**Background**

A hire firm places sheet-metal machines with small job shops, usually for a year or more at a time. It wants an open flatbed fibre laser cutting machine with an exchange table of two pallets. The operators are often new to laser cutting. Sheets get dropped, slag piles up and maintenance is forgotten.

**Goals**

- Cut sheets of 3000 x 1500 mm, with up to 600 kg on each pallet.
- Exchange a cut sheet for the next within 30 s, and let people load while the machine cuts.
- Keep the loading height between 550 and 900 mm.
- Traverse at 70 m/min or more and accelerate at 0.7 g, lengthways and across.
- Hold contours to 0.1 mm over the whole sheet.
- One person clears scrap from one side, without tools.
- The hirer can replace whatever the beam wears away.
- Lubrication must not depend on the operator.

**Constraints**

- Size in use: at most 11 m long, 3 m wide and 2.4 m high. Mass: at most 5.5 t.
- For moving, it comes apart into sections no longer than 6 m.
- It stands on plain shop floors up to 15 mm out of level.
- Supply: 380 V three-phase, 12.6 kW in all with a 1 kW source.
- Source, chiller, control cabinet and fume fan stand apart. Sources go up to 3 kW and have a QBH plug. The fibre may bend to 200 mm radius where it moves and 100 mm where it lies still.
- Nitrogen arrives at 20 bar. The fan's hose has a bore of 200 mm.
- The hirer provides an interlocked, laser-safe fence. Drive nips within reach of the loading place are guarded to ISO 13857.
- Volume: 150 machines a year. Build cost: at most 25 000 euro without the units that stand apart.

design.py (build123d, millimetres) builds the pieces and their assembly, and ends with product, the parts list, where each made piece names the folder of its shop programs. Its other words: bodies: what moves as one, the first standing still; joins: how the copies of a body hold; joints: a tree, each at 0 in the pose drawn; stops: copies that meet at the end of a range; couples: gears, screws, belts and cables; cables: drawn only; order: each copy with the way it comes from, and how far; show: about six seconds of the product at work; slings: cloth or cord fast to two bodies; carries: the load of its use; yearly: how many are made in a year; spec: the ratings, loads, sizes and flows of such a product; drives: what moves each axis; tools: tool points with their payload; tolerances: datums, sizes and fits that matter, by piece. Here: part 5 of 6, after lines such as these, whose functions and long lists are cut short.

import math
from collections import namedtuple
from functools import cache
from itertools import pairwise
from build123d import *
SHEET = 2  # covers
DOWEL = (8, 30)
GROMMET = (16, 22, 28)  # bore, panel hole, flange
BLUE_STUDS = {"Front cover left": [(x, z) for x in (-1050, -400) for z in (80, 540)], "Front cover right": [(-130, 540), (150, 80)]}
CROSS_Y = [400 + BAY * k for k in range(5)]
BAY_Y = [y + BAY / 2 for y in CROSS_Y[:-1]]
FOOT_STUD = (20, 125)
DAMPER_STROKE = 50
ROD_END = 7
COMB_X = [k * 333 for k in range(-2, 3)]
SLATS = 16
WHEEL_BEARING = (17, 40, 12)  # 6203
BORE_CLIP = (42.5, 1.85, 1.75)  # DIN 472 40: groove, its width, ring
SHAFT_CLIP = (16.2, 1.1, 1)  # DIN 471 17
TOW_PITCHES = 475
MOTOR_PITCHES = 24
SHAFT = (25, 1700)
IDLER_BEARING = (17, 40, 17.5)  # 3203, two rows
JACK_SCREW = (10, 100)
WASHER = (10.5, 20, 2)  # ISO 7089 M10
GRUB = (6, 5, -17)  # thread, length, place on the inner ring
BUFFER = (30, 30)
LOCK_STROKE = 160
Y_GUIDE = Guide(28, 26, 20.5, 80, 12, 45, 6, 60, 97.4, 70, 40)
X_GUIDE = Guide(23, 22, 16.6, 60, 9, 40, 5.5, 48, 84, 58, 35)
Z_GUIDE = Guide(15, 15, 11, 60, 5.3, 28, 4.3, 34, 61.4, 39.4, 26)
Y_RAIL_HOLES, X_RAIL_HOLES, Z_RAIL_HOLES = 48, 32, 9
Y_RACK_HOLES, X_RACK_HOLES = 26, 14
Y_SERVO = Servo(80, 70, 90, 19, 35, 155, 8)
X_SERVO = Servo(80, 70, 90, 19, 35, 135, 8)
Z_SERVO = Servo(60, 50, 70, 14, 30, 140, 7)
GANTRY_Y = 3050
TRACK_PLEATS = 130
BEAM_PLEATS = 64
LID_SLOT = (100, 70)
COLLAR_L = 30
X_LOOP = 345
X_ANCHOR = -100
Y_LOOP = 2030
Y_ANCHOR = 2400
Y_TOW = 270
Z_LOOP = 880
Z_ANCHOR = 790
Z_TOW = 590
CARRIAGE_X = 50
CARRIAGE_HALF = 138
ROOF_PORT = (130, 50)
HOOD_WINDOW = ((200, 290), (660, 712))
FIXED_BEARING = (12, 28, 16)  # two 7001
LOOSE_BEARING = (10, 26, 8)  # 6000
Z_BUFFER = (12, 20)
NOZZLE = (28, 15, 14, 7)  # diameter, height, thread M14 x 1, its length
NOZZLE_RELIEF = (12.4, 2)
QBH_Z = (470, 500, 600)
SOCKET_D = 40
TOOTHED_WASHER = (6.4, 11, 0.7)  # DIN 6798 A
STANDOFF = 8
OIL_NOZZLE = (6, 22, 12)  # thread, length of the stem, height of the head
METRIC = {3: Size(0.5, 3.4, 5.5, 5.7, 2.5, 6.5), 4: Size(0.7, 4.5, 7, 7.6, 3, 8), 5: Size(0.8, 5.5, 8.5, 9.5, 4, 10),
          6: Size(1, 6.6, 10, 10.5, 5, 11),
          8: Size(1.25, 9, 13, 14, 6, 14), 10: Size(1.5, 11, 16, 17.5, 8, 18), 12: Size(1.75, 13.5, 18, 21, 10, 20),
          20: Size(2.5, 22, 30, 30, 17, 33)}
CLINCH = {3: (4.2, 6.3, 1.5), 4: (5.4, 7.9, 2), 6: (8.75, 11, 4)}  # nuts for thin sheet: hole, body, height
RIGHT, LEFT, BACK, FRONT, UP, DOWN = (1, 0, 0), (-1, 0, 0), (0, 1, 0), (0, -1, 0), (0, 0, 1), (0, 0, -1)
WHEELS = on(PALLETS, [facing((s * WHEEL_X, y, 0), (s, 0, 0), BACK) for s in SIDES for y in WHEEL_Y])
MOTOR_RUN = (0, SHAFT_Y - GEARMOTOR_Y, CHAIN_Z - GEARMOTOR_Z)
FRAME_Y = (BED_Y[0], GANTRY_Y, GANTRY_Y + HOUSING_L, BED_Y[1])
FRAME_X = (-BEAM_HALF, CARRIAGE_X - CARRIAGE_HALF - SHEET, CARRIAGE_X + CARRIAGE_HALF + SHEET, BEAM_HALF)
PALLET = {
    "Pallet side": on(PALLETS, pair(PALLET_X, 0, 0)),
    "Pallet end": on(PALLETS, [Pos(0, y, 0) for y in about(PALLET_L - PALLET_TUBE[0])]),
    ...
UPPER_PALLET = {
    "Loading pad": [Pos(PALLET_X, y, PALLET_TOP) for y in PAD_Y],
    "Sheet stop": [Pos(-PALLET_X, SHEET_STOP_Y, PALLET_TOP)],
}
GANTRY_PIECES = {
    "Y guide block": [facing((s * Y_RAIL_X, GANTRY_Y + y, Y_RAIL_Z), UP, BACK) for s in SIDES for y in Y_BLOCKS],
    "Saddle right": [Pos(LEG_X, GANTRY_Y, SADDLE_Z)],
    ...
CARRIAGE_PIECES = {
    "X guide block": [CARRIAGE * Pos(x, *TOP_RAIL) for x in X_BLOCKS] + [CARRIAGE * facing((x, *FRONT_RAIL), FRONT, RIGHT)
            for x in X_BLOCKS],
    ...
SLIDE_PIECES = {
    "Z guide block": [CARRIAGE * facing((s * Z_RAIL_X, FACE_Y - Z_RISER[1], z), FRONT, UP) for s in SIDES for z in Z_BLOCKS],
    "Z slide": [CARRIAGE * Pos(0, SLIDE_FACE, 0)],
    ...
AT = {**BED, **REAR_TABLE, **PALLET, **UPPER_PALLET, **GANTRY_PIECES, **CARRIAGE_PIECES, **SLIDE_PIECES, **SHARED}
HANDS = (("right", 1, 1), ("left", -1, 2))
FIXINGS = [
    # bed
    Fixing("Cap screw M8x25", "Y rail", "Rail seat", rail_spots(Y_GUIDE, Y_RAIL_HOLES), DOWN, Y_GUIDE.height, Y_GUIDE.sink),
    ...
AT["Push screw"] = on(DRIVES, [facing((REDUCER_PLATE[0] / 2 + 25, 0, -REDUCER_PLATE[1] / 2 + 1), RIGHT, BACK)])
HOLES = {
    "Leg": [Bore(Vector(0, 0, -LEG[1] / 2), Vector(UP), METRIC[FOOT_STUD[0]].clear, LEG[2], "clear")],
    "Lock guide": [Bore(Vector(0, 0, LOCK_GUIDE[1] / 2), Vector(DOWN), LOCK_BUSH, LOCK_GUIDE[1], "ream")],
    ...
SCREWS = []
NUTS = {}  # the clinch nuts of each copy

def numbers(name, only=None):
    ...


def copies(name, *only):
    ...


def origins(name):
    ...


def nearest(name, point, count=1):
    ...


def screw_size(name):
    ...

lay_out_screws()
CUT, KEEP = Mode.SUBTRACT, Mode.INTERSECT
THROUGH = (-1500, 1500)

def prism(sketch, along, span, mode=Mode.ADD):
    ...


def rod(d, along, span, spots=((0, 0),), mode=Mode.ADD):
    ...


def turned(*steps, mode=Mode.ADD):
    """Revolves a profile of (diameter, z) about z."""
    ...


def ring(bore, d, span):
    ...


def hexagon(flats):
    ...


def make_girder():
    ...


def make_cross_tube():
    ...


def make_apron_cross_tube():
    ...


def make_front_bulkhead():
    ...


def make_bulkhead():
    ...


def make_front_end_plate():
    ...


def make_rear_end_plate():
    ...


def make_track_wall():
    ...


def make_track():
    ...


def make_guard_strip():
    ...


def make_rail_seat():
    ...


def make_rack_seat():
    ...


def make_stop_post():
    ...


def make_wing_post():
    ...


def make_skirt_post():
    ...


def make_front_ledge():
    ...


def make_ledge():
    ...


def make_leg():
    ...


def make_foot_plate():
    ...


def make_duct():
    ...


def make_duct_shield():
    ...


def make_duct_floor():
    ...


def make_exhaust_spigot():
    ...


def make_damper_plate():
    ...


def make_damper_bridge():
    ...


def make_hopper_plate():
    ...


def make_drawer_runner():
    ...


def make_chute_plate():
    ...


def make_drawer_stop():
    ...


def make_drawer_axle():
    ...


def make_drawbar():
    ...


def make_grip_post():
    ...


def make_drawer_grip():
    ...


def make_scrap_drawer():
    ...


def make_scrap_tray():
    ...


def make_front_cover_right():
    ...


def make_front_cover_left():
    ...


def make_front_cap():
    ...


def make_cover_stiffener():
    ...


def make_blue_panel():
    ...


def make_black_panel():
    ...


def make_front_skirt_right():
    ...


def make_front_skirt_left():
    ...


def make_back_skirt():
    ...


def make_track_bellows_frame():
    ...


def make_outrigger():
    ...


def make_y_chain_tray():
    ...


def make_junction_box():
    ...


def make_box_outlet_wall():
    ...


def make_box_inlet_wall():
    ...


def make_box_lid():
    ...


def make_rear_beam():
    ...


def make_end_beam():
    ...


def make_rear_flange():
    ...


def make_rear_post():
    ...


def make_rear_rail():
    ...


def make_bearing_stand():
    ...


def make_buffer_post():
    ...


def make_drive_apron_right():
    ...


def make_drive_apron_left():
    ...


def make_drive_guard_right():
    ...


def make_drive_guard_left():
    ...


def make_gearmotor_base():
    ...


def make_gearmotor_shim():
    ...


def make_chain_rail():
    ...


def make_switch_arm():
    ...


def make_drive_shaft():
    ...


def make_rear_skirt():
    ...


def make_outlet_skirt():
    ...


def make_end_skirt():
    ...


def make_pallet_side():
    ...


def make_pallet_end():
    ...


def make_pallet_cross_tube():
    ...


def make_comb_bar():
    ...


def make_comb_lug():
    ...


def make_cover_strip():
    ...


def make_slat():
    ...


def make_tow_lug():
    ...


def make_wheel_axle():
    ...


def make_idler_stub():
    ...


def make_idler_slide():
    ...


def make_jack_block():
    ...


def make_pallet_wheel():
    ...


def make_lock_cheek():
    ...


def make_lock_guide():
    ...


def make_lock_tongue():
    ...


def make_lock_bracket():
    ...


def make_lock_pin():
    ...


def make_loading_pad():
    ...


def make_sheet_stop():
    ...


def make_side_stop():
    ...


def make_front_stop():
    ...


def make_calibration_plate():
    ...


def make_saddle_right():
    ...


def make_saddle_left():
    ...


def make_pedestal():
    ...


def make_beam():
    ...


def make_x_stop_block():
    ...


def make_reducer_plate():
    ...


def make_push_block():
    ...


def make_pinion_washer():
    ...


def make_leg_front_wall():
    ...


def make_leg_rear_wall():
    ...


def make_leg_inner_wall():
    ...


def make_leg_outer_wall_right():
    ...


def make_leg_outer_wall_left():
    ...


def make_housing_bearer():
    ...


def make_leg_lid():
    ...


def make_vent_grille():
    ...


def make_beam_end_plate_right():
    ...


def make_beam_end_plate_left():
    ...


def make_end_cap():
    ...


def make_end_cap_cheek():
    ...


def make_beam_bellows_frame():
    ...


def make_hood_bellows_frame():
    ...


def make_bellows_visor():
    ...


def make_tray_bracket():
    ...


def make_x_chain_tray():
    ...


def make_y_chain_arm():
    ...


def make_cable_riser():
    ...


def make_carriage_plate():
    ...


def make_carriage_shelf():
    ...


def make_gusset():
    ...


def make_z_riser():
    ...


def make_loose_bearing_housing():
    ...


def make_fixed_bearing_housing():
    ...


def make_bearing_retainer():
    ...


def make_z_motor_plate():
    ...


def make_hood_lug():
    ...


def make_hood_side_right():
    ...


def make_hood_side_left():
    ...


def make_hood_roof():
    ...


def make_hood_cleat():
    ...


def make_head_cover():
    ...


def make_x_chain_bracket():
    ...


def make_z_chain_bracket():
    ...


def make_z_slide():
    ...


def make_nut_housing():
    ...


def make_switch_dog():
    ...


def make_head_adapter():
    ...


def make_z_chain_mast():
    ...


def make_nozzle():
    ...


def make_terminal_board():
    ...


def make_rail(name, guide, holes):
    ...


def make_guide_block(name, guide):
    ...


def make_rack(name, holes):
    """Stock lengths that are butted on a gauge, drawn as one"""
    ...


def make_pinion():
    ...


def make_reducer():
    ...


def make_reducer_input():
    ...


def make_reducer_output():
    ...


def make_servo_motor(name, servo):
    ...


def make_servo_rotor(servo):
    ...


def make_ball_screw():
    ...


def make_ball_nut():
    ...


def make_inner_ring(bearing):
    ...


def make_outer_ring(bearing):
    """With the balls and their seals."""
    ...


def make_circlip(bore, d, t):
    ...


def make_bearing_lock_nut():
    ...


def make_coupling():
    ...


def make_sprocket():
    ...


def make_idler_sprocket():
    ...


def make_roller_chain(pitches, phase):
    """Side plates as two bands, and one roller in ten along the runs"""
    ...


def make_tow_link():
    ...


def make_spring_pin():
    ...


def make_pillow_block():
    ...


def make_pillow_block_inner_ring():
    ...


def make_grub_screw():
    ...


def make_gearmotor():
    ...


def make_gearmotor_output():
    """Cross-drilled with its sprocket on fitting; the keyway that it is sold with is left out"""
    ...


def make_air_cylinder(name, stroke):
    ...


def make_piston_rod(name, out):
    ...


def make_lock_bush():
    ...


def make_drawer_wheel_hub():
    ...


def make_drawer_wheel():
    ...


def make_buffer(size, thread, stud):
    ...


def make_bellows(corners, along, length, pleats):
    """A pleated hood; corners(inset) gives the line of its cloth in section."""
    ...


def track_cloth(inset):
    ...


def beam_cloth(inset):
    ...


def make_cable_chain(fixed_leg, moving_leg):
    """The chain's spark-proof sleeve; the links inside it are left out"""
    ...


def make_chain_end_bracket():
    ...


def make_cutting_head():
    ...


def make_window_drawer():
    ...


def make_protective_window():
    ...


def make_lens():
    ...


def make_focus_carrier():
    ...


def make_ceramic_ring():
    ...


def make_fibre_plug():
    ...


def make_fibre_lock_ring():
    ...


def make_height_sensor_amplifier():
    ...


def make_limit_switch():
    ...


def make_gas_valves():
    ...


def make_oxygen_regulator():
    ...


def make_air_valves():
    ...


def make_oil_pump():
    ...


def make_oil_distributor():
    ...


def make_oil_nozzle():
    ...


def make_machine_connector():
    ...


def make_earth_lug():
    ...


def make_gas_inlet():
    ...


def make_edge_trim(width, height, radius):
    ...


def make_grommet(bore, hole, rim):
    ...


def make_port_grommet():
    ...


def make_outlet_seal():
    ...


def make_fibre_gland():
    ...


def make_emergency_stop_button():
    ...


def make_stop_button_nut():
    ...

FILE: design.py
# ---------------------------------------------------------------- fasteners

def make_screw(name):
    d, length = screw_size(name)
    size = METRIC[d]
    with BuildPart() as piece:
        if name.startswith("Cap"):
            turned((0, -length), (d, -length), (d, 0), (size.cap, 0), (size.cap, 0.9 * d), (size.cap - 0.2 * d, d), (0, d))
            prism(hexagon(size.key), "Z", (0.45 * d, d), CUT)
        elif name.startswith("Thumb"):
            turned((0, -length), (d, -length), (d, 0), (2 * d, 0), (2 * d, 6), (4 * d, 6), (4 * d, 9.5), (0, 9.5))
        else:
            turned((0, -length), (d, -length), (d, 0), (size.button, 0), (size.button, 0.1 * d), (0.8 * size.button, 0.35 * d),
                   (0.45 * size.button, 0.55 * d), (0, 0.55 * d))
            prism(hexagon(0.8 * size.key), "Z", (0.2 * d, d), CUT)
    return piece.part


def make_levelling_stud():
    with BuildPart() as piece:
        rod(FOOT_STUD[0], "Z", (-FOOT_STUD[1], 0))
    return piece.part


def make_dowel():
    with BuildPart() as piece:
        rod(DOWEL[0], "Z", (0, DOWEL[1]))
        chamfer(piece.edges().filter_by(GeomType.CIRCLE), DOWEL[0] / 10)
    return piece.part


def make_nut(d, flats, height, rim=0):
    with BuildPart() as piece:
        prism(hexagon(flats), "Z", (0, height))
        if rim:
            rod(rim, "Z", (0, 1.2))
        rod(d, "Z", THROUGH, mode=CUT)
    return piece.part


def make_clinch_nut(d):
    shank, body, height = CLINCH[d]
    with BuildPart() as piece:
        turned((d, -0.9), (shank, -0.9), (shank, 0), (body, 0), (body, height), (d, height))
    return piece.part


def make_washer(size):
    with BuildPart() as piece:
        ring(*size[:2], (0, size[2]))
    return piece.part


def make_weld_stud():
    with BuildPart() as piece:
        turned((0, 0), (7.5, 0), (7.5, 1), (6, 1), (6, 12), (0, 12))
    return piece.part


def make_standoff():
    with BuildPart() as piece:
        prism(hexagon(5.5), "Z", (0, STANDOFF))
        rod(3, "Z", (-6, 0))
        rod(3, "Z", (2, STANDOFF), mode=CUT)
    return piece.part


def placed(name, piece):
    return [(at, piece) for at in AT[name]]


if __name__ == "__main__":
    assembly = Compound(children=[
        *[at * piece for at, piece in placed("Girder", make_girder())],  # Girder
        *[at * piece for at, piece in placed("Cross tube", make_cross_tube())],  # Cross tube
        *[at * piece for at, piece in placed("Front bulkhead", make_front_bulkhead())],  # Front bulkhead
        *[at * piece for at, piece in placed("Bulkhead", make_bulkhead())],  # Bulkhead
        *[at * piece for at, piece in placed("Front end plate", make_front_end_plate())],  # Front end plate
        *[at * piece for at, piece in placed("Rear end plate", make_rear_end_plate())],  # Rear end plate
        *[at * piece for at, piece in placed("Track wall", make_track_wall())],  # Track wall
        *[at * piece for at, piece in placed("Bed track", make_track())],  # Bed track
        *[at * piece for at, piece in placed("Guard strip", make_guard_strip())],  # Guard strip
        *[at * piece for at, piece in placed("Rail seat", make_rail_seat())],  # Rail seat
        *[at * piece for at, piece in placed("Rack seat", make_rack_seat())],  # Rack seat
        *[at * piece for at, piece in placed("Stop post", make_stop_post())],  # Stop post
        *[at * piece for at, piece in placed("Wing post", make_wing_post())],  # Wing post
        *[at * piece for at, piece in placed("Skirt post", make_skirt_post())],  # Skirt post
        *[at * piece for at, piece in placed("Front ledge", make_front_ledge())],  # Front ledge
        *[at * piece for at, piece in placed("Ledge", make_ledge())],  # Ledge
        *[at * piece for at, piece in placed("Leg", make_leg())],  # Leg
        *[at * piece for at, piece in placed("Foot plate", make_foot_plate())],  # Foot plate
        *[at * piece for at, piece in placed("Levelling stud", make_levelling_stud())],  # Levelling stud
        *[at * piece for at, piece in placed("Levelling nut", make_nut(FOOT_STUD[0], 30, 18))],  # Levelling nut
        *[at * piece for at, piece in placed("Duct", make_duct())],  # Duct
        *[at * piece for at, piece in placed("Duct floor", make_duct_floor())],  # Duct floor
        *[at * piece for at, piece in placed("Duct shield", make_duct_shield())],  # Duct shield
        *[at * piece for at, piece in placed("Exhaust spigot", make_exhaust_spigot())],  # Exhaust spigot
        *[at * piece for at, piece in placed("Hopper plate", make_hopper_plate())],  # Hopper plate
        *[at * piece for at, piece in placed("Drawer runner", make_drawer_runner())],  # Drawer runner
        *[at * piece for at, piece in placed("Chute plate", make_chute_plate())],  # Chute plate
        *[at * piece for at, piece in placed("Drawer stop", make_drawer_stop())],  # Drawer stop
        *[at * piece for at, piece in placed("Damper bridge", make_damper_bridge())],  # Damper bridge
        *[at * piece for at, piece in placed("Damper cylinder", make_air_cylinder("Damper cylinder", DAMPER_STROKE))],  # Damper cylinder
        *[at * piece for at, piece in placed("Switch arm", make_switch_arm())],  # Switch arm
        *[at * piece for at, piece in placed("Jack block", make_jack_block())],  # Jack block
        *[at * piece for at, piece in placed("Jack screw", make_screw("Cap screw M10x100"))],  # Jack screw
        *[at * piece for at, piece in placed("Lock cheek", make_lock_cheek())],  # Lock cheek
        *[at * piece for at, piece in placed("Lock guide", make_lock_guide())],  # Lock guide
        *[at * piece for at, piece in placed("Lock bush", make_lock_bush())],  # Lock bush
        *[at * piece for at, piece in placed("Lock bracket", make_lock_bracket())],  # Lock bracket
        *[at * piece for at, piece in placed("Lock cylinder", make_air_cylinder("Lock cylinder", LOCK_STROKE))],  # Lock cylinder
        *[at * piece for at, piece in placed("Y rail", make_rail("Y rail", Y_GUIDE, Y_RAIL_HOLES))],  # Y rail
        *[at * piece for at, piece in placed("Y rack", make_rack("Y rack", Y_RACK_HOLES))],  # Y rack
        *[at * piece for at, piece in placed("Front cover left", make_front_cover_left())],  # Front cover left
        *[at * piece for at, piece in placed("Front cover right", make_front_cover_right())],  # Front cover right
        *[at * piece for at, piece in placed("Front cap", make_front_cap())],  # Front cap
        *[at * piece for at, piece in placed("Cover stiffener", make_cover_stiffener())],  # Cover stiffener
        *[at * piece for at, piece in placed("Blue panel", make_blue_panel())],  # Blue panel
        *[at * piece for at, piece in placed("Black panel", make_black_panel())],  # Black panel
        *[at * piece for at, piece in placed("Weld stud", make_weld_stud())],  # Weld stud
        *[at * piece for at, piece in placed("Flange nut", make_nut(6, 10, 6, rim=14.2))],  # Flange nut
        *[at * piece for at, piece in placed("Front skirt right", make_front_skirt_right())],  # Front skirt right

        *[at * piece for at, piece in placed("Front skirt left", make_front_skirt_left())],  # Front skirt left
        *[at * piece for at, piece in placed("Back skirt", make_back_skirt())],  # Back skirt
        *[at * piece for at, piece in placed("Outrigger", make_outrigger())],  # Outrigger
        *[at * piece for at, piece in placed("Y chain tray", make_y_chain_tray())],  # Y chain tray
        *[at * piece for at, piece in placed("Y cable chain", make_cable_chain(Y_ANCHOR - Y_LOOP, GANTRY_Y + Y_TOW - Y_LOOP))],  # Y cable chain
        *[at * piece for at, piece in placed("Junction box", make_junction_box())],  # Junction box
        *[at * piece for at, piece in placed("Box outlet wall", make_box_outlet_wall())],  # Box outlet wall
        *[at * piece for at, piece in placed("Box inlet wall", make_box_inlet_wall())],  # Box inlet wall
        *[at * piece for at, piece in placed("Box lid", make_box_lid())],  # Box lid
        *[at * piece for at, piece in placed("Machine connector", make_machine_connector())],  # Machine connector
        *[at * piece for at, piece in placed("Earth lug", make_earth_lug())],  # Earth lug
        *[at * piece for at, piece in placed("Toothed washer", make_washer(TOOTHED_WASHER))],  # Toothed washer
        *[at * piece for at, piece in placed("Port grommet", make_port_grommet())],  # Port grommet
        *[at * piece for at, piece in placed("Outlet seal", make_outlet_seal())],  # Outlet seal
        *[at * piece for at, piece in placed("Gas inlet", make_gas_inlet())],  # Gas inlet
        *[at * piece for at, piece in placed("Fibre gland", make_fibre_gland())],  # Fibre gland
        *[at * piece for at, piece in placed("Emergency stop button", make_emergency_stop_button())],  # Emergency stop button
        *[at * piece for at, piece in placed("Stop button nut", make_stop_button_nut())],  # Stop button nut
        *[at * piece for at, piece in placed("Air valves", make_air_valves())],  # Air valves
        *[at * piece for at, piece in placed("Rear beam", make_rear_beam())],  # Rear beam
        *[at * piece for at, piece in placed("End beam", make_end_beam())],  # End beam
        *[at * piece for at, piece in placed("Apron cross tube", make_apron_cross_tube())],  # Apron cross tube
        *[at * piece for at, piece in placed("Rear flange", make_rear_flange())],  # Rear flange
        *[at * piece for at, piece in placed("Rear post", make_rear_post())],  # Rear post
        *[at * piece for at, piece in placed("Rear rail", make_rear_rail())],  # Rear rail
        *[at * piece for at, piece in placed("Rear track", make_track())],  # Rear track
        *[at * piece for at, piece in placed("Bearing stand", make_bearing_stand())],  # Bearing stand
        *[at * piece for at, piece in placed("Buffer post", make_buffer_post())],  # Buffer post
        *[at * piece for at, piece in placed("Drive apron right", make_drive_apron_right())],  # Drive apron right
        *[at * piece for at, piece in placed("Drive apron left", make_drive_apron_left())],  # Drive apron left
        *[at * piece for at, piece in placed("Drive guard right", make_drive_guard_right())],  # Drive guard right
        *[at * piece for at, piece in placed("Drive guard left", make_drive_guard_left())],  # Drive guard left
        *[at * piece for at, piece in placed("Chain rail", make_chain_rail())],  # Chain rail
        *[at * piece for at, piece in placed("Gearmotor shim", make_gearmotor_shim())],  # Gearmotor shim
        *[at * piece for at, piece in placed("Gearmotor base", make_gearmotor_base())],  # Gearmotor base
        *[at * piece for at, piece in placed("Gearmotor", make_gearmotor())],  # Gearmotor
        *[at * piece for at, piece in placed("Pillow block", make_pillow_block())],  # Pillow block
        *[at * piece for at, piece in placed("Idler slide", make_idler_slide())],  # Idler slide
        *[at * piece for at, piece in placed("Idler stub", make_idler_stub())],  # Idler stub
        *[at * piece for at, piece in placed("Idler bearing ring", make_inner_ring(IDLER_BEARING))],  # Idler bearing ring
        *[at * piece for at, piece in placed("Tow chain", make_roller_chain(TOW_PITCHES, 90))],  # Tow chain
        *[at * piece for at, piece in placed("Motor chain", make_roller_chain(MOTOR_PITCHES, Vector(MOTOR_RUN).get_angle(Vector(UP))))],  # Motor chain
        *[at * piece for at, piece in placed("Rear skirt", make_rear_skirt())],  # Rear skirt
        *[at * piece for at, piece in placed("Outlet skirt", make_outlet_skirt())],  # Outlet skirt
        *[at * piece for at, piece in placed("End skirt", make_end_skirt())],  # End skirt
        *[at * piece for at, piece in placed("Pallet side", make_pallet_side())],  # Pallet side
        *[at * piece for at, piece in placed("Pallet end", make_pallet_end())],  # Pallet end
        *[at * piece for at, piece in placed("Pallet cross tube", make_pallet_cross_tube())],  # Pallet cross tube
        *[at * piece for at, piece in placed("Comb bar", make_comb_bar())],  # Comb bar
        *[at * piece for at, piece in placed("Comb lug", make_comb_lug())],  # Comb lug
        *[at * piece for at, piece in placed("Cover strip", make_cover_strip())],  # Cover strip
        *[at * piece for at, piece in placed("Slat", make_slat())],  # Slat
        *[at * piece for at, piece in placed("Lock tongue", make_lock_tongue())],  # Lock tongue
        *[at * piece for at, piece in placed("Side stop", make_side_stop())],  # Side stop
        *[at * piece for at, piece in placed("Front stop", make_front_stop())],  # Front stop
        *[at * piece for at, piece in placed("Tow lug", make_tow_lug())],  # Tow lug
        *[at * piece for at, piece in placed("Tow link", make_tow_link())],  # Tow link
        *[at * piece for at, piece in placed("Wheel axle", make_wheel_axle())],  # Wheel axle
        *[at * piece for at, piece in placed("Wheel bearing inner ring", make_inner_ring(WHEEL_BEARING))],  # Wheel bearing inner ring
        *[at * piece for at, piece in placed("Loading pad", make_loading_pad())],  # Loading pad
        *[at * piece for at, piece in placed("Sheet stop", make_sheet_stop())],  # Sheet stop
        *[at * piece for at, piece in placed("Calibration plate", make_calibration_plate())],  # Calibration plate
        *[at * piece for at, piece in placed("Y guide block", make_guide_block("Y guide block", Y_GUIDE))],  # Y guide block
        *[at * piece for at, piece in placed("Saddle right", make_saddle_right())],  # Saddle right
        *[at * piece for at, piece in placed("Saddle left", make_saddle_left())],  # Saddle left
        *[at * piece for at, piece in placed("Pedestal", make_pedestal())],  # Pedestal
        *[at * piece for at, piece in placed("Beam", make_beam())],  # Beam
        *[at * piece for at, piece in placed("Y servo motor", make_servo_motor("Y servo motor", Y_SERVO))],  # Y servo motor
        *[at * piece for at, piece in placed("X rail", make_rail("X rail", X_GUIDE, X_RAIL_HOLES))],  # X rail
        *[at * piece for at, piece in placed("X rack", make_rack("X rack", X_RACK_HOLES))],  # X rack
        *[at * piece for at, piece in placed("X stop block", make_x_stop_block())],  # X stop block
        *[at * piece for at, piece in placed("Leg front wall", make_leg_front_wall())],  # Leg front wall
        *[at * piece for at, piece in placed("Leg rear wall", make_leg_rear_wall())],  # Leg rear wall
        *[at * piece for at, piece in placed("Bellows visor", make_bellows_visor())],  # Bellows visor
        *[at * piece for at, piece in placed("Leg inner wall", make_leg_inner_wall())],  # Leg inner wall
        *[at * piece for at, piece in placed("Leg outer wall right", make_leg_outer_wall_right())],  # Leg outer wall right
        *[at * piece for at, piece in placed("Leg outer wall left", make_leg_outer_wall_left())],  # Leg outer wall left
        *[at * piece for at, piece in placed("Housing bearer", make_housing_bearer())],  # Housing bearer
        *[at * piece for at, piece in placed("Leg lid", make_leg_lid())],  # Leg lid
        *[at * piece for at, piece in placed("Lid trim", make_edge_trim(*LID_SLOT, 10))],  # Lid trim
        *[at * piece for at, piece in placed("Vent grille", make_vent_grille())],  # Vent grille
        *[at * piece for at, piece in placed("Oil pump", make_oil_pump())],  # Oil pump
        *[at * piece for at, piece in placed("Oil distributor", make_oil_distributor())],  # Oil distributor
        *[at * piece for at, piece in placed("Oil nozzle", make_oil_nozzle())],  # Oil nozzle
        *[at * piece for at, piece in placed("Beam end plate right", make_beam_end_plate_right())],  # Beam end plate right
        *[at * piece for at, piece in placed("Beam end plate left", make_beam_end_plate_left())],  # Beam end plate left
        *[at * piece for at, piece in placed("End cap", make_end_cap())],  # End cap
        *[at * piece for at, piece in placed("End cap cheek", make_end_cap_cheek())],  # End cap cheek
        *[at * piece for at, piece in placed("Tray bracket", make_tray_bracket())],  # Tray bracket
        *[at * piece for at, piece in placed("X chain tray", make_x_chain_tray())],  # X chain tray
        *[at * piece for at, piece in placed("X cable chain", make_cable_chain(X_LOOP - X_ANCHOR, X_LOOP - CARRIAGE_X + CARRIAGE_HALF - COLLAR_L))],  # X cable chain
        *[at * piece for at, piece in placed("Y chain arm", make_y_chain_arm())],  # Y chain arm
        *[at * piece for at, piece in placed("Cable riser", make_cable_riser())],  # Cable riser
        *[at * piece for at, piece in placed("Front track bellows", make_bellows(track_cloth, "Y", FRAME_Y[1] - FRAME_Y[0] - 2 * SHEET, TRACK_PLEATS))],  # Front track bellows
        *[at * piece for at, piece in placed("Rear track bellows", make_bellows(track_cloth, "Y", FRAME_Y[3] - FRAME_Y[2] - 2 * SHEET, TRACK_PLEATS))],  # Rear track bellows
        *[at * piece for at, piece in placed("X guide block", make_guide_block("X guide block", X_GUIDE))],  # X guide block
        *[at * piece for at, piece in placed("Carriage plate", make_carriage_plate())],  # Carriage plate
        *[at * piece for at, piece in placed("Carriage shelf", make_carriage_shelf())],  # Carriage shelf
        *[at * piece for at, piece in placed("Gusset", make_gusset())],  # Gusset
        *[at * piece for at, piece in placed("X servo motor", make_servo_motor("X servo motor", X_SERVO))],  # X servo motor
        *[at * piece for at, piece in placed("Z riser", make_z_riser())],  # Z riser
        *[at * piece for at, piece in placed("Z rail", make_rail("Z rail", Z_GUIDE, Z_RAIL_HOLES))],  # Z rail
        *[at * piece for at, piece in placed("Loose bearing housing", make_loose_bearing_housing())],  # Loose bearing housing
        *[at * piece for at, piece in placed("Fixed bearing housing", make_fixed_bearing_housing())],  # Fixed bearing housing
        *[at * piece for at, piece in placed("Loose bearing outer ring", make_outer_ring(LOOSE_BEARING))],  # Loose bearing outer ring
        *[at * piece for at, piece in placed("Fixed bearing outer ring", make_outer_ring(FIXED_BEARING))],  # Fixed bearing outer ring
        *[at * piece for at, piece in placed("Bearing retainer", make_bearing_retainer())],  # Bearing retainer
        *[at * piece for at, piece in placed("Z motor plate", make_z_motor_plate())],  # Z motor plate
        *[at * piece for at, piece in placed("Z servo motor", make_servo_motor("Z servo motor", Z_SERVO))],  # Z servo motor
        *[at * piece for at, piece in placed("Z buffer", make_buffer(Z_BUFFER, 4, 8))],  # Z buffer
        *[at * piece for at, piece in placed("Gas valves", make_gas_valves())],  # Gas valves
        *[at * piece for at, piece in placed("Oxygen regulator", make_oxygen_regulator())],  # Oxygen regulator
        *[at * piece for at, piece in placed("Hood lug", make_hood_lug())],  # Hood lug
        *[at * piece for at, piece in placed("Hood side right", make_hood_side_right())],  # Hood side right
        *[at * piece for at, piece in placed("Hood side left", make_hood_side_left())],  # Hood side left
        *[at * piece for at, piece in placed("Hood roof", make_hood_roof())],  # Hood roof
        *[at * piece for at, piece in placed("Hood cleat", make_hood_cleat())],  # Hood cleat
        *[at * piece for at, piece in placed("Window trim", make_edge_trim(*(b - a for a, b in HOOD_WINDOW), 6))],  # Window trim
        *[at * piece for at, piece in placed("Roof trim", make_edge_trim(*ROOF_PORT, 8))],  # Roof trim
        *[at * piece for at, piece in placed("Head cover", make_head_cover())],  # Head cover
        *[at * piece for at, piece in placed("X chain bracket", make_x_chain_bracket())],  # X chain bracket
        *[at * piece for at, piece in placed("Z chain bracket", make_z_chain_bracket())],  # Z chain bracket
        *[at * piece for at, piece in placed("Z cable chain", make_cable_chain(Z_LOOP - Z_ANCHOR, Z_LOOP - Z_TOW))],  # Z cable chain
        *[at * piece for at, piece in placed("Beam bellows left", make_bellows(beam_cloth, "X", FRAME_X[1] - FRAME_X[0] - 2 * SHEET, BEAM_PLEATS))],  # Beam bellows left
        *[at * piece for at, piece in placed("Beam bellows right", make_bellows(beam_cloth, "X", FRAME_X[3] - FRAME_X[2] - 2 * SHEET, BEAM_PLEATS))],  # Beam bellows right
        *[at * piece for at, piece in placed("Z guide block", make_guide_block("Z guide block", Z_GUIDE))],  # Z guide block
        *[at * piece for at, piece in placed("Z slide", make_z_slide())],  # Z slide
        *[at * piece for at, piece in placed("Nut housing", make_nut_housing())],  # Nut housing
        *[at * piece for at, piece in placed("Ball nut", make_ball_nut())],  # Ball nut
        *[at * piece for at, piece in placed("Switch dog", make_switch_dog())],  # Switch dog
        *[at * piece for at, piece in placed("Head adapter", make_head_adapter())],  # Head adapter
        *[at * piece for at, piece in placed("Cutting head", make_cutting_head())],  # Cutting head
        *[at * piece for at, piece in placed("Collimator lens", make_lens())],  # Collimator lens
        *[at * piece for at, piece in placed("Protective window", make_protective_window())],  # Protective window
        *[at * piece for at, piece in placed("Window drawer", make_window_drawer())],  # Window drawer
        *[at * piece for at, piece in placed("Ceramic ring", make_ceramic_ring())],  # Ceramic ring
        *[at * piece for at, piece in placed("Nozzle", make_nozzle())],  # Nozzle
        *[at * piece for at, piece in placed("Fibre plug", make_fibre_plug())],  # Fibre plug
        *[at * piece for at, piece in placed("Fibre lock ring", make_fibre_lock_ring())],  # Fibre lock ring
        *[at * piece for at, piece in placed("Height sensor amplifier", make_height_sensor_amplifier())],  # Height sensor amplifier
        *[at * piece for at, piece in placed("Z chain mast", make_z_chain_mast())],  # Z chain mast
        *[at * piece for at, piece in placed("Focus carrier", make_focus_carrier())],  # Focus carrier
        *[at * piece for at, piece in placed("Focus lens", make_lens())],  # Focus lens
        *[at * piece for at, piece in placed("Ball screw", make_ball_screw())],  # Ball screw
        *[at * piece for at, piece in placed("Loose bearing inner ring", make_inner_ring(LOOSE_BEARING))],  # Loose bearing inner ring
        *[at * piece for at, piece in placed("Fixed bearing inner ring", make_inner_ring(FIXED_BEARING))],  # Fixed bearing inner ring
        *[at * piece for at, piece in placed("Screw circlip", make_circlip(9.6, 13.2, 1))],  # Screw circlip
        *[at * piece for at, piece in placed("Bearing lock nut", make_bearing_lock_nut())],  # Bearing lock nut
        *[at * piece for at, piece in placed("Coupling", make_coupling())],  # Coupling
        *[at * piece for at, piece in placed("Z servo rotor", make_servo_rotor(Z_SERVO))],  # Z servo rotor
        *[at * piece for at, piece in placed("X servo rotor", make_servo_rotor(X_SERVO))],  # X servo rotor
        *[at * piece for at, piece in placed("Y servo rotor", make_servo_rotor(Y_SERVO))],  # Y servo rotor
        *[at * piece for at, piece in placed("Reducer plate", make_reducer_plate())],  # Reducer plate
        *[at * piece for at, piece in placed("Push block", make_push_block())],  # Push block
        *[at * piece for at, piece in placed("Reducer", make_reducer())],  # Reducer
        *[at * piece for at, piece in placed("Reducer input", make_reducer_input())],  # Reducer input
        *[at * piece for at, piece in placed("Reducer output", make_reducer_output())],  # Reducer output
        *[at * piece for at, piece in placed("Pinion", make_pinion())],  # Pinion
        *[at * piece for at, piece in placed("Pinion washer", make_pinion_washer())],  # Pinion washer
        *[at * piece for at, piece in placed("Pallet wheel", make_pallet_wheel())],  # Pallet wheel
        *[at * piece for at, piece in placed("Wheel bearing outer ring", make_outer_ring(WHEEL_BEARING))],  # Wheel bearing outer ring
        *[at * piece for at, piece in placed("Bore circlip", make_circlip(35, BORE_CLIP[0], BORE_CLIP[2]))],  # Bore circlip
        *[at * piece for at, piece in placed("Shaft circlip", make_circlip(SHAFT_CLIP[0], 20.8, SHAFT_CLIP[2]))],  # Shaft circlip
        *[at * piece for at, piece in placed("Idler sprocket", make_idler_sprocket())],  # Idler sprocket
        *[at * piece for at, piece in placed("Drive shaft", make_drive_shaft())],  # Drive shaft
        *[at * piece for at, piece in placed("Pillow block inner ring", make_pillow_block_inner_ring())],  # Pillow block inner ring
        *[at * piece for at, piece in placed("Grub screw", make_grub_screw())],  # Grub screw
        *[at * piece for at, piece in placed("Washer", make_washer(WASHER))],  # Washer
        *[at * piece for at, piece in placed("Sprocket", make_sprocket())],  # Sprocket
        *[at * piece for at, piece in placed("Spring pin", make_spring_pin())],  # Spring pin
        *[at * piece for at, piece in placed("Gearmotor output", make_gearmotor_output())],  # Gearmotor output
        *[at * piece for at, piece in placed("Damper plate", make_damper_plate())],  # Damper plate
        *[at * piece for at, piece in placed("Damper rod", make_piston_rod("Damper rod", ROD_END + DAMPER_STROKE))],  # Damper rod
        *[at * piece for at, piece in placed("Lock rod", make_piston_rod("Lock rod", ROD_END + LOCK_STROKE))],  # Lock rod
        *[at * piece for at, piece in placed("Lock pin", make_lock_pin())],  # Lock pin
        *[at * piece for at, piece in placed("Grommet", make_grommet(*GROMMET))],  # Grommet
        *[at * piece for at, piece in placed("Drawer axle", make_drawer_axle())],  # Drawer axle
        *[at * piece for at, piece in placed("Drawer wheel", make_drawer_wheel())],  # Drawer wheel
        *[at * piece for at, piece in placed("Drawer wheel hub", make_drawer_wheel_hub())],  # Drawer wheel hub
        *[at * piece for at, piece in placed("Drawbar", make_drawbar())],  # Drawbar
        *[at * piece for at, piece in placed("Grip post", make_grip_post())],  # Grip post
        *[at * piece for at, piece in placed("Drawer grip", make_drawer_grip())],  # Drawer grip
        *[at * piece for at, piece in placed("Scrap drawer", make_scrap_drawer())],  # Scrap drawer
        *[at * piece for at, piece in placed("Scrap tray", make_scrap_tray())],  # Scrap tray
        *[at * piece for at, piece in placed("Track bellows frame", make_track_bellows_frame())],  # Track bellows frame
        *[at * piece for at, piece in placed("Beam bellows frame", make_beam_bellows_frame())],  # Beam bellows frame
        *[at * piece for at, piece in placed("Hood bellows frame", make_hood_bellows_frame())],  # Hood bellows frame
        *[at * piece for at, piece in placed("Chain end bracket", make_chain_end_bracket())],  # Chain end bracket
        *[at * piece for at, piece in placed("Buffer", make_buffer(BUFFER, 8, 14))],  # Buffer
        *[at * piece for at, piece in placed("Limit switch", make_limit_switch())],  # Limit switch
        *[at * piece for at, piece in placed("Terminal board", make_terminal_board())],  # Terminal board
        *[at * piece for at, piece in placed("Standoff", make_standoff())],  # Standoff
        *[at * piece for at, piece in placed("Push screw", make_screw("Cap screw M6x25"))],  # Push screw
        *[at * piece for at, piece in placed("Cap screw M8x25", make_screw("Cap screw M8x25"))],  # Cap screw M8x25
        *[at * piece for at, piece in placed("Cap screw M6x25", make_screw("Cap screw M6x25"))],  # Cap screw M6x25
        *[at * piece for at, piece in placed("Button screw M4x10", make_screw("Button screw M4x10"))],  # Button screw M4x10
        *[at * piece for at, piece in placed("Cap screw M4x12", make_screw("Cap screw M4x12"))],  # Cap screw M4x12
        *[at * piece for at, piece in placed("Button screw M6x12", make_screw("Button screw M6x12"))],  # Button screw M6x12
        *[at * piece for at, piece in placed("Cap screw M8x12", make_screw("Cap screw M8x12"))],  # Cap screw M8x12
        *[at * piece for at, piece in placed("Clinch nut M6", make_clinch_nut(6))],  # Clinch nut M6
        *[at * piece for at, piece in placed("Button screw M6x10", make_screw("Button screw M6x10"))],  # Button screw M6x10
        *[at * piece for at, piece in placed("Cap screw M6x16", make_screw("Cap screw M6x16"))],  # Cap screw M6x16
        *[at * piece for at, piece in placed("Cap screw M8x20", make_screw("Cap screw M8x20"))],  # Cap screw M8x20
        *[at * piece for at, piece in placed("Button screw M5x8", make_screw("Button screw M5x8"))],  # Button screw M5x8
        *[at * piece for at, piece in placed("Black screw M5x10", make_screw("Black screw M5x10"))],  # Black screw M5x10
        *[at * piece for at, piece in placed("Clinch nut M4", make_clinch_nut(4))],  # Clinch nut M4
        *[at * piece for at, piece in placed("Button screw M4x6", make_screw("Button screw M4x6"))],  # Button screw M4x6
        *[at * piece for at, piece in placed("Button screw M4x8", make_screw("Button screw M4x8"))],  # Button screw M4x8
        *[at * piece for at, piece in placed("Cap screw M3x6", make_screw("Cap screw M3x6"))],  # Cap screw M3x6
        *[at * piece for at, piece in placed("Cap screw M12x30", make_screw("Cap screw M12x30"))],  # Cap screw M12x30
        *[at * piece for at, piece in placed("Cap screw M10x30", make_screw("Cap screw M10x30"))],  # Cap screw M10x30
        *[at * piece for at, piece in placed("Cap screw M10x25", make_screw("Cap screw M10x25"))],  # Cap screw M10x25
        *[at * piece for at, piece in placed("Cap screw M4x20", make_screw("Cap screw M4x20"))],  # Cap screw M4x20
        *[at * piece for at, piece in placed("Cap screw M8x30", make_screw("Cap screw M8x30"))],  # Cap screw M8x30
        *[at * piece for at, piece in placed("Cap screw M6x20", make_screw("Cap screw M6x20"))],  # Cap screw M6x20
        *[at * piece for at, piece in placed("Cap screw M10x55", make_screw("Cap screw M10x55"))],  # Cap screw M10x55
        *[at * piece for at, piece in placed("Cap screw M10x40", make_screw("Cap screw M10x40"))],  # Cap screw M10x40
        *[at * piece for at, piece in placed("Cap screw M6x80", make_screw("Cap screw M6x80"))],  # Cap screw M6x80
        *[at * piece for at, piece in placed("Cap screw M5x16", make_screw("Cap screw M5x16"))],  # Cap screw M5x16
        *[at * piece for at, piece in placed("Cap screw M6x30", make_screw("Cap screw M6x30"))],  # Cap screw M6x30
        *[at * piece for at, piece in placed("Cap screw M5x30", make_screw("Cap screw M5x30"))],  # Cap screw M5x30
        *[at * piece for at, piece in placed("Cap screw M4x16", make_screw("Cap screw M4x16"))],  # Cap screw M4x16
        *[at * piece for at, piece in placed("Cap screw M5x20", make_screw("Cap screw M5x20"))],  # Cap screw M5x20
        *[at * piece for at, piece in placed("Cap screw M6x40", make_screw("Cap screw M6x40"))],  # Cap screw M6x40
        *[at * piece for at, piece in placed("Cap screw M12x25", make_screw("Cap screw M12x25"))],  # Cap screw M12x25
        *[at * piece for at, piece in placed("Button screw M5x10", make_screw("Button screw M5x10"))],  # Button screw M5x10
        *[at * piece for at, piece in placed("Thumb screw M4x6", make_screw("Thumb screw M4x6"))],  # Thumb screw M4x6
        *[at * piece for at, piece in placed("Dowel", make_dowel())],  # Dowel
        *[at * piece for at, piece in placed("Clinch nut M3", make_clinch_nut(3))],  # Clinch nut M3
    ])


# ---------------------------------------------------------------- materials and bought parts

S235, S355, DC01, C45 = "mild steel S235", "structural steel S355", "steel DC01", "steel C45"
AL_PLATE, AL_SHEET, AL_SECTION = "aluminium 6061-T6", "aluminium 5052-H32", "aluminium 6063-T6"
WHITE, GREY, DARK, BLACK, BLUE = "#f4f4f4 paint", "#c4c6c8 paint", "#3a3c3e paint", "#1b1b1b paint", "#1c7fd0 paint"

MADE = [
    (S235, DARK, "Girder, Cross tube, Front bulkhead, Bulkhead, Track wall, Bed track, Stop post, Wing post, Skirt post, Leg, Duct, "
                 "Duct floor, Exhaust spigot, Hopper plate, Drawer runner, Chute plate, Drawer stop, Outrigger, Drawer axle, Drawbar, "
                 "Grip post, Drawer grip, Switch arm, Y chain tray, Jack block, Lock cheek, Lock guide, Apron cross tube"),
    (S235, WHITE, "Front end plate, Rear end plate, Guard strip, Cover stiffener, Rear beam, End beam, Rear flange, Rear post, "
                  "Rear rail, Rear track, Bearing stand, Buffer post, Gearmotor base, Chain rail, Loading pad, Sheet stop"),
    (S235, BLACK, "Foot plate, Pallet side, Pallet end, Pallet cross tube, Comb bar, Comb lug, Tow lug, Lock tongue, Side stop, Front stop"),
    (S235, "blackened steel", "Slat, Duct shield, Cover strip"),  # bare, in their black mill scale
    (S235, BLUE, "Calibration plate"),
    (S235, "steel", "Rail seat, Rack seat, Idler slide"),
    (S235, "zinc steel", "Damper plate, Damper bridge, Lock bracket, Push block, Pinion washer, Bearing retainer, Switch dog"),
    (S355, "steel", "Wheel axle, Idler stub"),
    (C45, "blackened steel", "Pallet wheel"),
    (C45, "bright steel", "Drive shaft, Lock pin"),
    (DC01, WHITE, "Front cover left, Front cover right, Front cap, Front skirt right, Front skirt left, Back skirt, Rear skirt, "
                  "End skirt, Outlet skirt, Junction box, Box outlet wall, Box inlet wall, Box lid, Track bellows frame"),
    (DC01, "zinc steel", "Gearmotor shim"),
    (DC01, GREY, "Front ledge, Ledge, Hood bellows frame"),
    (DC01, DARK, "Scrap drawer, Scrap tray"),
    (DC01, BLUE, "Blue panel"),
    (DC01, BLACK, "Black panel, Beam bellows frame, Vent grille, Z chain mast, Drive apron right, Drive apron left, "
                  "Drive guard right, Drive guard left"),
    (AL_SHEET, WHITE, "Leg front wall, Leg rear wall, Leg inner wall, Leg outer wall right, Leg outer wall left, Leg lid, "
                      "Beam end plate right, Beam end plate left, End cap, End cap cheek, Tray bracket, X chain tray, Y chain arm, "
                      "Cable riser, X chain bracket, Z chain bracket, Bellows visor"),
    (AL_SHEET, GREY, "Hood side right, Hood side left, Hood roof, Hood cleat"),
    (AL_SHEET, BLUE, "Head cover"),
    (AL_SECTION, WHITE, "Beam, Housing bearer"),
    (AL_SECTION, "aluminium", "Pedestal"),
    (AL_PLATE, "aluminium", "Saddle right, Saddle left, X stop block, Reducer plate, Carriage plate, Carriage shelf, Gusset, Z riser, "
                            "Loose bearing housing, Fixed bearing housing, Z motor plate, Hood lug, Z slide, Nut housing, Head adapter"),
    ("copper", "chrome", "Nozzle"),
    ("FR4", "green plastic", "Terminal board"),
]

HEAD_UNIT = "auto-focus laser cutting head 3 kW, QBH, collimator 100, focus 150, focus motor 24 V 10 W, water cooled"
BELLOWS = "pleated way cover of coated glass fabric, "
SLEEVED = "energy chain 95 x 60 R200 in a spark-proof fabric sleeve, "
# what is ordered, then for each of its pieces: material, finish, grams
BOUGHT = [
    ("profile rail and carriage 30, standard, 3840 long, 38.7 kN",
     {"Y rail": ("bearing steel", "ground steel", 17160), "Y guide block": ("bearing steel", "ground steel", 880)}),
    ("profile rail and carriage 25, standard, 1920 long, 26.5 kN",
     {"X rail": ("bearing steel", "ground steel", 6160), "X guide block": ("bearing steel", "ground steel", 510)}),
    ("profile rail and carriage 15, standard, 540 long, 11.4 kN",
     {"Z rail": ("bearing steel", "ground steel", 780), "Z guide block": ("bearing steel", "ground steel", 180)}),
    ("helical rack and pinion set, module 2, 20 teeth, hardened and ground",
     {"Y rack": (C45, "ground steel", 13100), "X rack": (C45, "ground steel", 7000), "Pinion": ("steel", "ground steel", 270)}),
    ("planetary reducer 5:1, 50 N m, for motor flange 80, with clamp hub",
     {"Reducer": ("steel", "blackened steel", 2300), "Reducer input": ("steel", "steel", 170), "Reducer output": ("steel", "steel", 680)}),
    ("AC servo motor 220 V 1 kW, 3.2 N m, 3000 rpm, absolute encoder",
     {"Y servo motor": ("aluminium", BLACK, 2400), "Y servo rotor": ("steel", "steel", 900)}),
    ("AC servo motor 220 V 750 W, 2.4 N m, 3000 rpm, absolute encoder",
     {"X servo motor": ("aluminium", BLACK, 2000), "X servo rotor": ("steel", "steel", 750)}),
    ("AC servo motor 220 V 400 W, 1.3 N m, 3000 rpm, absolute encoder, brake 24 V",
     {"Z servo motor": ("aluminium", BLACK, 1450), "Z servo rotor": ("steel", "steel", 400)}),
    ("ball screw and nut 16 x 10, thread 400 long, 10.8 kN",
     {"Ball screw": ("bearing steel", "bright steel", 640), "Ball nut": ("bearing steel", "grey steel", 241)}),
    ("paired angular contact ball bearing 7001 DB, 12 x 28 x 16, sealed",
     {"Fixed bearing inner ring": ("bearing steel", "bright steel", 14),
      "Fixed bearing outer ring": ("bearing steel", "bright steel", 30)}),
    ("bearing lock nut M12 x 1", {"Bearing lock nut": ("steel", "blackened steel", 18)}),
    ("disc coupling with clamp hubs, 30 x 32, bores 10 and 14", {"Coupling": ("aluminium", "aluminium", 48)}),
    ("helical gear motor, three-phase induction, 380 V 1.5 kW, 110 rpm, 120 N m, with brake",
     {"Gearmotor": ("cast iron", "grey paint", 33000), "Gearmotor output": ("steel", "steel", 2000)}),
    ("cast pillow block ball bearing unit UCP 205",
     {"Pillow block": ("cast iron", "green paint", 715), "Pillow block inner ring": ("bearing steel", "bright steel", 86)}),
    ("sprocket 08B-1, 15 teeth, hardened, bore 25", {"Sprocket": (C45, "blackened steel", 290)}),
    ("idler sprocket 08B-1, 15 teeth, with sealed double-row ball bearing 3203, 8.8 kN static",
     {"Idler sprocket": (C45, "blackened steel", 175), "Idler bearing ring": ("bearing steel", "bright steel", 32)}),
    ("cast iron wheel 80 x 24 with sealed ball bearings, for an M10 bolt, 100 kg",
     {"Drawer wheel": ("cast iron", "grey paint", 520), "Drawer wheel hub": ("steel", "zinc steel", 45)}),
    ("wrapped plain bush ISO 3547 20 x 23 x 20, bronze with PTFE lining", {"Lock bush": ("bronze", "bronze", 16)}),
    ("self-lubricating roller chain 08B-1 with sintered bushes, simplex, 965 pitches, with attachment links",
     {"Tow chain": ("steel", "grey steel", 8450), "Tow link": ("steel", "grey steel", 55)}),
    ("self-lubricating roller chain 08B-1 with sintered bushes, simplex, 63 pitches", {"Motor chain": ("steel", "grey steel", 555)}),
    ("slotted spring pin ISO 8752 8 x 45, heavy duty", {"Spring pin": ("spring steel", "blackened steel", 10)}),
    ("circlip DIN 472 for a bore of 40", {"Bore circlip": ("spring steel", "blackened steel", 5)}),
    ("circlip DIN 471 for a shaft of 17", {"Shaft circlip": ("spring steel", "blackened steel", 0.8)}),
    ("circlip DIN 471 for a shaft of 10", {"Screw circlip": ("spring steel", "blackened steel", 0.4)}),
    ("double-acting air cylinder ISO 21287, bore 32, stroke 50",
     {"Damper cylinder": ("aluminium", "aluminium", 330), "Damper rod": ("stainless steel", "stainless steel", 95)}),
    ("double-acting air cylinder ISO 21287, bore 32, stroke 160, with two reed switches",
     {"Lock cylinder": ("aluminium", "aluminium", 560), "Lock rod": ("stainless steel", "stainless steel", 195)}),
    ("open rubber grommet for a hole of 22 in 2 mm sheet", {"Grommet": ("rubber", "black rubber", 3)}),
    ("multi-cable membrane grommet IP54 for a hole of 80 in 2 mm sheet", {"Port grommet": ("rubber", "black rubber", 20)}),
    ("split multi-cable membrane grommet IP54 for a cut-out of 95 x 52 in 2 mm sheet", {"Outlet seal": ("rubber", "black rubber", 17)}),
    *((f"rubber edge trim for 2 mm sheet, {length} long", {name: ("rubber", "black rubber", 7)})
      for name, length in (("Lid trim", 325), ("Window trim", 275), ("Roof trim", 345))),
    ("rubber stop buffer 30 x 30, steel stud M8", {"Buffer": ("rubber", "black rubber", 35)}),
    ("rubber stop buffer 12 x 20, steel stud M4", {"Z buffer": ("rubber", "black rubber", 4)}),
    (BELLOWS + "220 x 105, 3500 drawn out", {"Front track bellows": ("fabric", "black fabric", 2200)}),
    (BELLOWS + "220 x 105, 3700 drawn out", {"Rear track bellows": ("fabric", "black fabric", 2200)}),
    (BELLOWS + "345 x 340, 1950 drawn out, left", {"Beam bellows left": ("fabric", "black fabric", 1700)}),
    (BELLOWS + "345 x 340, 1950 drawn out, right", {"Beam bellows right": ("fabric", "black fabric", 1700)}),
    (SLEEVED + "2290 long", {"Y cable chain": ("fabric", "black fabric", 3870)}),
    (SLEEVED + "1480 long", {"X cable chain": ("fabric", "black fabric", 2500)}),
    (SLEEVED + "1010 long", {"Z cable chain": ("fabric", "black fabric", 1710)}),
    ("end bracket for energy chain 95 x 60", {"Chain end bracket": ("zinc", BLACK, 190)}),
    (HEAD_UNIT, {"Cutting head": ("aluminium", "aluminium", 3900), "Focus carrier": ("aluminium", "black anodised aluminium", 60),
                 "Focus lens": ("glass", "clear", 8), "Collimator lens": ("glass", "clear", 8),
                 "Protective window": ("glass", "clear", 6), "Window drawer": ("aluminium", "aluminium", 32),
                 "Fibre lock ring": ("aluminium", "black anodised aluminium", 25), "Ceramic ring": ("ceramic", "white ceramic", 20)}),
    ("QBH bayonet plug of the laser source's delivery fibre, water cooled", {"Fibre plug": ("stainless steel", "stainless steel", 350)}),
    ("capacitive height sensor amplifier 24 V 1 W", {"Height sensor amplifier": ("aluminium", "aluminium", 120)}),
    ("inductive limit switch 24 V, PNP, 5 mm range on all metals, with lead", {"Limit switch": ("PBT-GF30", "#e8b400 plastic", 25)}),
    ("cutting gas manifold with two solenoid valves 24 V 8 W, a check valve behind each, and a PNP pressure switch, 25 bar",
     {"Gas valves": ("brass", "brass", 1150)}),
    ("electro-proportional oxygen regulator 0.05 to 9 bar, 24 V 3 W, 0 to 10 V in and out",
     {"Oxygen regulator": ("aluminium", "aluminium", 350)}),
    ("air manifold with five 5/2 solenoid valves 24 V 2 W", {"Air valves": ("aluminium", "aluminium", 750)}),
    ("timed oil pump 24 V 12 W, 0.7 litre, with level switch", {"Oil pump": ("PC", "grey plastic", 1500)}),
    ("six-way oil distributor with metering units for 4 mm line, spare ways plugged", {"Oil distributor": ("aluminium", "aluminium", 90)}),
    ("oil drip nozzle M6 for 4 mm line", {"Oil nozzle": ("brass", "brass", 10)}),
    ("modular panel socket, keyed, for the supply, motor, encoder and signal cables, 400 V 25 A",
     {"Machine connector": ("aluminium", "grey paint", 380)}),
    ("ring terminal M6, 6 mm2, for the protective earth", {"Earth lug": ("copper", "tin", 4)}),
    ("toothed lock washer DIN 6798 A 6.4", {"Toothed washer": ("spring steel", "zinc steel", 0.3)}),
    ("bulkhead plate with three compression fittings for oxygen, nitrogen and air, 25 bar", {"Gas inlet": ("brass", "brass", 220)}),
    ("split cable gland for the fibre and two water hoses", {"Fibre gland": ("PA6", "black plastic", 35)}),
    ("emergency stop button 22 mm, 40 mm head, twist release, 2 NC",
     {"Emergency stop button": ("PA6", "red plastic", 56), "Stop button nut": ("PA6", "grey plastic", 4)}),
    ("weld stud M6 x 12, ISO 13918 PT, steel 4.8, copper plated", {"Weld stud": (S235, "copper plated steel", 2.5)}),
    ("flange nut DIN 6923 M6", {"Flange nut": ("steel", "zinc steel", 3.3)}),
    ("hexagon standoff M3 x 8, male and female", {"Standoff": ("brass", "brass", 1.7)}),
    ("knurled thumb screw DIN 464 M4 x 6", {"Thumb screw M4x6": ("steel", "blackened steel", 8)}),
    ("socket head screw M10 x 100, 8.8, threaded to the head", {"Jack screw": ("steel", "zinc steel", 65)}),
]
STANDARD = {"Levelling stud": "ROD M20x125", "Levelling nut": "ISO4032 M20", "Push screw": "ISO4762 M6x25", "Grub screw": "ISO4026 M6x5",
            "Dowel": "ISO2338 8x30", "Washer": "ISO7089 M10",
            **{f"Clinch nut M{d}": f"CLINCH M{d}" for d in CLINCH},
            "Wheel bearing inner ring": "BEARING 6203", "Wheel bearing outer ring": "BEARING 6203",
            "Loose bearing inner ring": "BEARING 6000", "Loose bearing outer ring": "BEARING 6000",
            **{f.screw: ("ISO4762 " if f.screw.startswith("Cap") else "ISO7380 ") + f.screw.split()[-1]
               for f in FIXINGS if not f.screw.startswith("Thumb")}}


def thread(male, d, start, end, pitch=None):
    return {"male": male, "d": d, "pitch": pitch or METRIC[d].pitch, "from": list(start), "to": list(end)}


def axial_thread(male, d, span, pitch=None):
    return [thread(male, d, (0, 0, span[0]), (0, 0, span[1]), pitch)]


THREADS = {
    **{name: [thread(False, h.d, h.at, h.at + h.along * h.depth) for h in holes if h.kind.startswith("tap")]
       for name, holes in HOLES.items()},
    "Buffer": axial_thread(True, 8, (0, -14)),
    "Z buffer": axial_thread(True, 4, (0, -8)),
    "Oil nozzle": axial_thread(True, OIL_NOZZLE[0], (0, -OIL_NOZZLE[1])),
    "Weld stud": axial_thread(True, 6, (2, 12)),
    "Jack screw": axial_thread(True, JACK_SCREW[0], (0, -JACK_SCREW[1])),
    "Flange nut": axial_thread(False, 6, (0, 6)),
    "Thumb screw M4x6": axial_thread(True, 4, (0, -6)),
    "Standoff": axial_thread(True, 3, (0, -6)) + axial_thread(False, 3, (STANDOFF, 2)),
    "Ball screw": axial_thread(True, FIXED_BEARING[0], (FIXED_BEARING[2] - 1, 36), 1),
    "Bearing lock nut": axial_thread(False, FIXED_BEARING[0], (0, 14), 1),
    "Nozzle": axial_thread(True, NOZZLE[2], (NOZZLE[1] + NOZZLE_RELIEF[1], NOZZLE[1] + NOZZLE[3]), 1),
    "Ceramic ring": axial_thread(False, NOZZLE[2], (0, NOZZLE[3] + 2), 1),
    "Cutting head": axial_thread(True, SOCKET_D, (QBH_Z[1] - 15, QBH_Z[1]), 1),
    "Fibre lock ring": axial_thread(False, SOCKET_D, (-12, 2), 1),
    "Pillow block inner ring": [thread(False, GRUB[0], (GRUB[2], 0, 16.85), (GRUB[2], 0, SHAFT[0] / 2 - 0.4))],
    "Emergency stop button": axial_thread(True, 22, (-13, 0), 1.5),
    "Stop button nut": axial_thread(False, 22, (-SHEET - 6, -SHEET), 1.5),
}
PIECES = {
    **{name: {"folder": name.lower().replace(" ", "_"), "material": material, "finish": finish} for material, finish, names in MADE
       for name in names.split(", ")},
    **{name: {"bought": unit, "material": material, "finish": finish, "grams": grams} for unit, parts in BOUGHT
       for name, (material, finish, grams) in parts.items()},
    **{name: {"bought": standard} for name, standard in STANDARD.items()},
}
PIECES["Rear track"]["folder"] = PIECES["Bed track"]["folder"]
PIECES["Black screw M5x10"]["finish"] = "blackened steel"
PIECES = {name: {**entry, "threads": THREADS[name]} if THREADS.get(name) else entry for name, entry in PIECES.items()}


# ---------------------------------------------------------------- links, joins and axes

def each(names, *only):
    return [copy for name in (names.split(", ") if isinstance(names, str) else names) for copy in copies(name, *only)]


def share(names, k, of=2):
    """The k-th of equal shares of each piece's copies."""
    return [copy for name in names.split(", ") for copy in copies(name)[k * len(AT[name]) // of:(k + 1) * len(AT[name]) // of]]


def span(first, last):
    return range(first, last + 1)


DECKS = ("upper pallet", "lower pallet")
DRIVE_NAMES = ("right Y", "left Y", "X")
ROTORS = each("Y servo rotor, X servo rotor")
RACK_COPIES = each("Y rack, X rack")
DRIVE_MOUNT = "Reducer plate, Push block, Push screw, Reducer, Oil nozzle, Oil distributor"
PER_PALLET = len(WHEELS) // 2

BODIES = {
    "bed": [],
    **{deck: share(", ".join(PALLET), k) + copies("Shaft circlip", *span(k * PER_PALLET + 1, (k + 1) * PER_PALLET))
       + each(UPPER_PALLET) * (1 - k) for k, deck in enumerate(DECKS)},
    "gantry": each(GANTRY_PIECES) + each(DRIVE_MOUNT, 1, 2) + copies("Track bellows frame", *span(3, 6))
    + copies("Beam bellows frame") + copies("Chain end bracket", 2, 3) + each("Buffer, Limit switch", 5, 6) + copies("Grommet", 3, 4)
    + each("Earth lug, Toothed washer", 3),
    "carriage": each(CARRIAGE_PIECES) + each(DRIVE_MOUNT, 3) + copies("Hood bellows frame") + copies("Chain end bracket", 4, 5)
    + copies("Limit switch", 7, 8) + copies("Terminal board", 2) + copies("Standoff", *span(5, 8)) + each("Earth lug, Toothed washer", 4),
    "head": each(SLIDE_PIECES) + copies("Chain end bracket", 6) + copies("Oil distributor", 4),
    "focus": each("Focus carrier, Focus lens"),
    "Z screw": each("Ball screw, Loose bearing inner ring, Fixed bearing inner ring, Screw circlip, Bearing lock nut, Coupling, Z servo rotor"),
    **{f"{name} pinion": each("Pinion, Pinion washer, Reducer output", n) for n, name in enumerate(DRIVE_NAMES, 1)},
    **{f"{name} rotor": [rotor, f"Reducer input-{n}"] for n, (name, rotor) in enumerate(zip(DRIVE_NAMES, ROTORS), 1)},
    "drive shaft": each("Drive shaft, Pillow block inner ring, Grub screw") + each("Sprocket, Spring pin", 1, 2, 3),
    "pallet lock": each("Lock rod, Lock pin"),
    "gearmotor shaft": each("Gearmotor output") + each("Sprocket, Spring pin", 4),
    **{f"idler {n}": copies("Idler sprocket", n) for n in numbers("Idler sprocket")},
    **{f"wheel {n}": each("Pallet wheel, Wheel bearing outer ring, Bore circlip", n) for n in numbers("Pallet wheel")},
    **{f"damper {n}": each("Damper plate, Damper rod", n) for n in numbers("Damper plate")},
    **{f"drawer {n}": share("Scrap drawer, Scrap tray, Drawer axle, Drawbar, Grip post, Drawer grip, Drawer wheel hub", n - 1, len(BAY_Y))
       for n in numbers("Scrap drawer")},
    **{f"drawer wheel {n}": copies("Drawer wheel", n) for n in numbers("Drawer wheel")},
}

BODIES = {body: members + [screw.copy for screw in SCREWS if screw.holds in members] + [nut for copy in members
        for nut in NUTS.get(copy, [])] for body, members in BODIES.items()}


def joined(how, names, host, count=1, only=None):
    """Joins each copy to the nearest copies of its host."""
    return [[f"{name}-{n}", f"{host}-{m}", how] for name in names.split(", ") for n in numbers(name, only)
            for m in nearest(host, origins(name)[n - 1], count)]


def welded(names, host, count=1, only=None):
    return joined("weld", names, host, count, only)


COMBS = [copies("Comb bar")[k:k + len(COMB_X)] for k in range(0, len(AT["Comb bar"]), len(COMB_X))]
BAY_ENDS = [pair for n in (1, 3) for pair in pairwise([f"Pallet end-{n}", *copies("Pallet cross tube", n, n + 1), f"Pallet end-{n + 1}"])]
BLUE_STUD_COUNT = sum(map(len, BLUE_STUDS.values()))
BELLOWS_FRAMES = {**{bellows: copies("Track bellows frame", first, first + 2)
                     for bellows, first in zip(each("Front track bellows, Rear track bellows"), (1, 2, 5, 6))},
                  **{f"Beam bellows {hand}-1": each("Hood bellows frame, Beam bellows frame", n) for hand, _, n in HANDS}}

JOINS = [
    # bed, MAG fillet and stitch welds
    *welded("Cross tube", "Girder", 2, span(1, len(CROSS_Y))),
    *welded("Front bulkhead, Bulkhead", "Girder", 2),
    *welded("Front bulkhead, Bulkhead, Drawer runner, Lock cheek", "Cross tube"),
    *welded("Lock cheek", "Front bulkhead"),
    *welded("Lock guide", "Lock cheek", 2),
    *welded("Front end plate, Rear end plate, Track wall, Rail seat, Rack seat, Stop post", "Girder"),
    *welded("Wing post, Skirt post, Front ledge, Ledge, Outrigger", "Girder"),
    *welded("Bed track, Jack block", "Track wall"),
    *welded("Idler stub", "Idler slide"),
    *welded("Leg", "Girder", only=span(1, 6)),
    *([duct, bulkhead, "weld"] for duct, ends in zip(copies("Duct"), pairwise(each("Front bulkhead, Bulkhead"))) for bulkhead in ends),
    *welded("Duct floor", "Duct"),
    *welded("Exhaust spigot", "Bulkhead"),
    *welded("Drawer stop, Chute plate", "Drawer runner"),
    *welded("Y chain tray", "Outrigger", 2),
    *welded("Switch arm", "Track wall", only=[1, 2, 3]),
    *welded("Drawer axle, Drawbar", "Scrap drawer"),
    *([drawbar, axle, "weld"] for drawbar, axle in zip(copies("Drawbar"), copies("Drawer axle")[1::2])),
    *welded("Grip post", "Drawbar"),
    *welded("Drawer grip", "Grip post"),
    *joined("rests", "Scrap tray", "Scrap drawer"),
    # rear table and pallets, MAG
    *welded("Cross tube", "Rear beam", 2, span(len(CROSS_Y) + 1, len(AT["Cross tube"]))),
    *welded("End beam, Apron cross tube", "Rear beam", 2),
    *welded("Gearmotor base", "Apron cross tube"),
    *welded("Rear flange, Rear post", "Rear beam"),
    *welded("Rear post", "Rear rail", 2),
    *welded("Rear track", "Rear rail"),
    *welded("Switch arm", "Rear rail", only=[4]),
    *welded("Bearing stand, Buffer post", "End beam"),
    *welded("Leg", "Cross tube", only=span(7, 10)),
    *welded("Leg", "Apron cross tube", only=[11, 12]),
    *welded("Pallet end, Pallet cross tube", "Pallet side", 2),
    *welded("Wheel axle, Tow lug, Side stop, Front stop", "Pallet side"),
    *welded("Lock tongue", "Pallet end"),
    *([lug, BAY_ENDS[k // 2 // len(COMB_X)][k % 2], "weld"] for k, lug in enumerate(copies("Comb lug"))),
    *([slat, comb, "rests"] for k, slat in enumerate(copies("Slat")) for comb in COMBS[k // SLATS]),
    # covers, TIG; studs by capacitor discharge
    *welded("Front cover right, Front cap", "Front cover left"),
    *welded("Front cap", "Front cover right"),
    *(["Cover stiffener-1", cover, "weld"] for cover in each("Front cover left, Front cover right")),
    ["Cover stiffener-2", "Front cap-1", "weld"],
    *(["Blue panel-1" if k < BLUE_STUD_COUNT else "Black panel-1", stud, "weld"] for k, stud in enumerate(copies("Weld stud"))),
    *welded("Box outlet wall, Box inlet wall", "Junction box"),
    *welded("Leg front wall, Leg rear wall, Housing bearer", "Leg inner wall"),
    *([copy, f"Leg outer wall {hand}-1", "weld"] for hand, _, n in HANDS
      for copy in each("Leg front wall, Leg rear wall", n) + copies("Housing bearer", n, n + 2)),
    *welded("End cap cheek", "End cap"),
    *welded("Hood side left, Hood cleat", "Hood roof"),
    *welded("Tray bracket", "X chain tray"),
    *([nut, sheet, "press"] for sheet, nuts in NUTS.items() for nut in nuts),
    # bearings, hubs and pins
    *joined("press", "Wheel bearing outer ring", "Pallet wheel"),
    *joined("press", "Wheel bearing inner ring", "Wheel axle"),
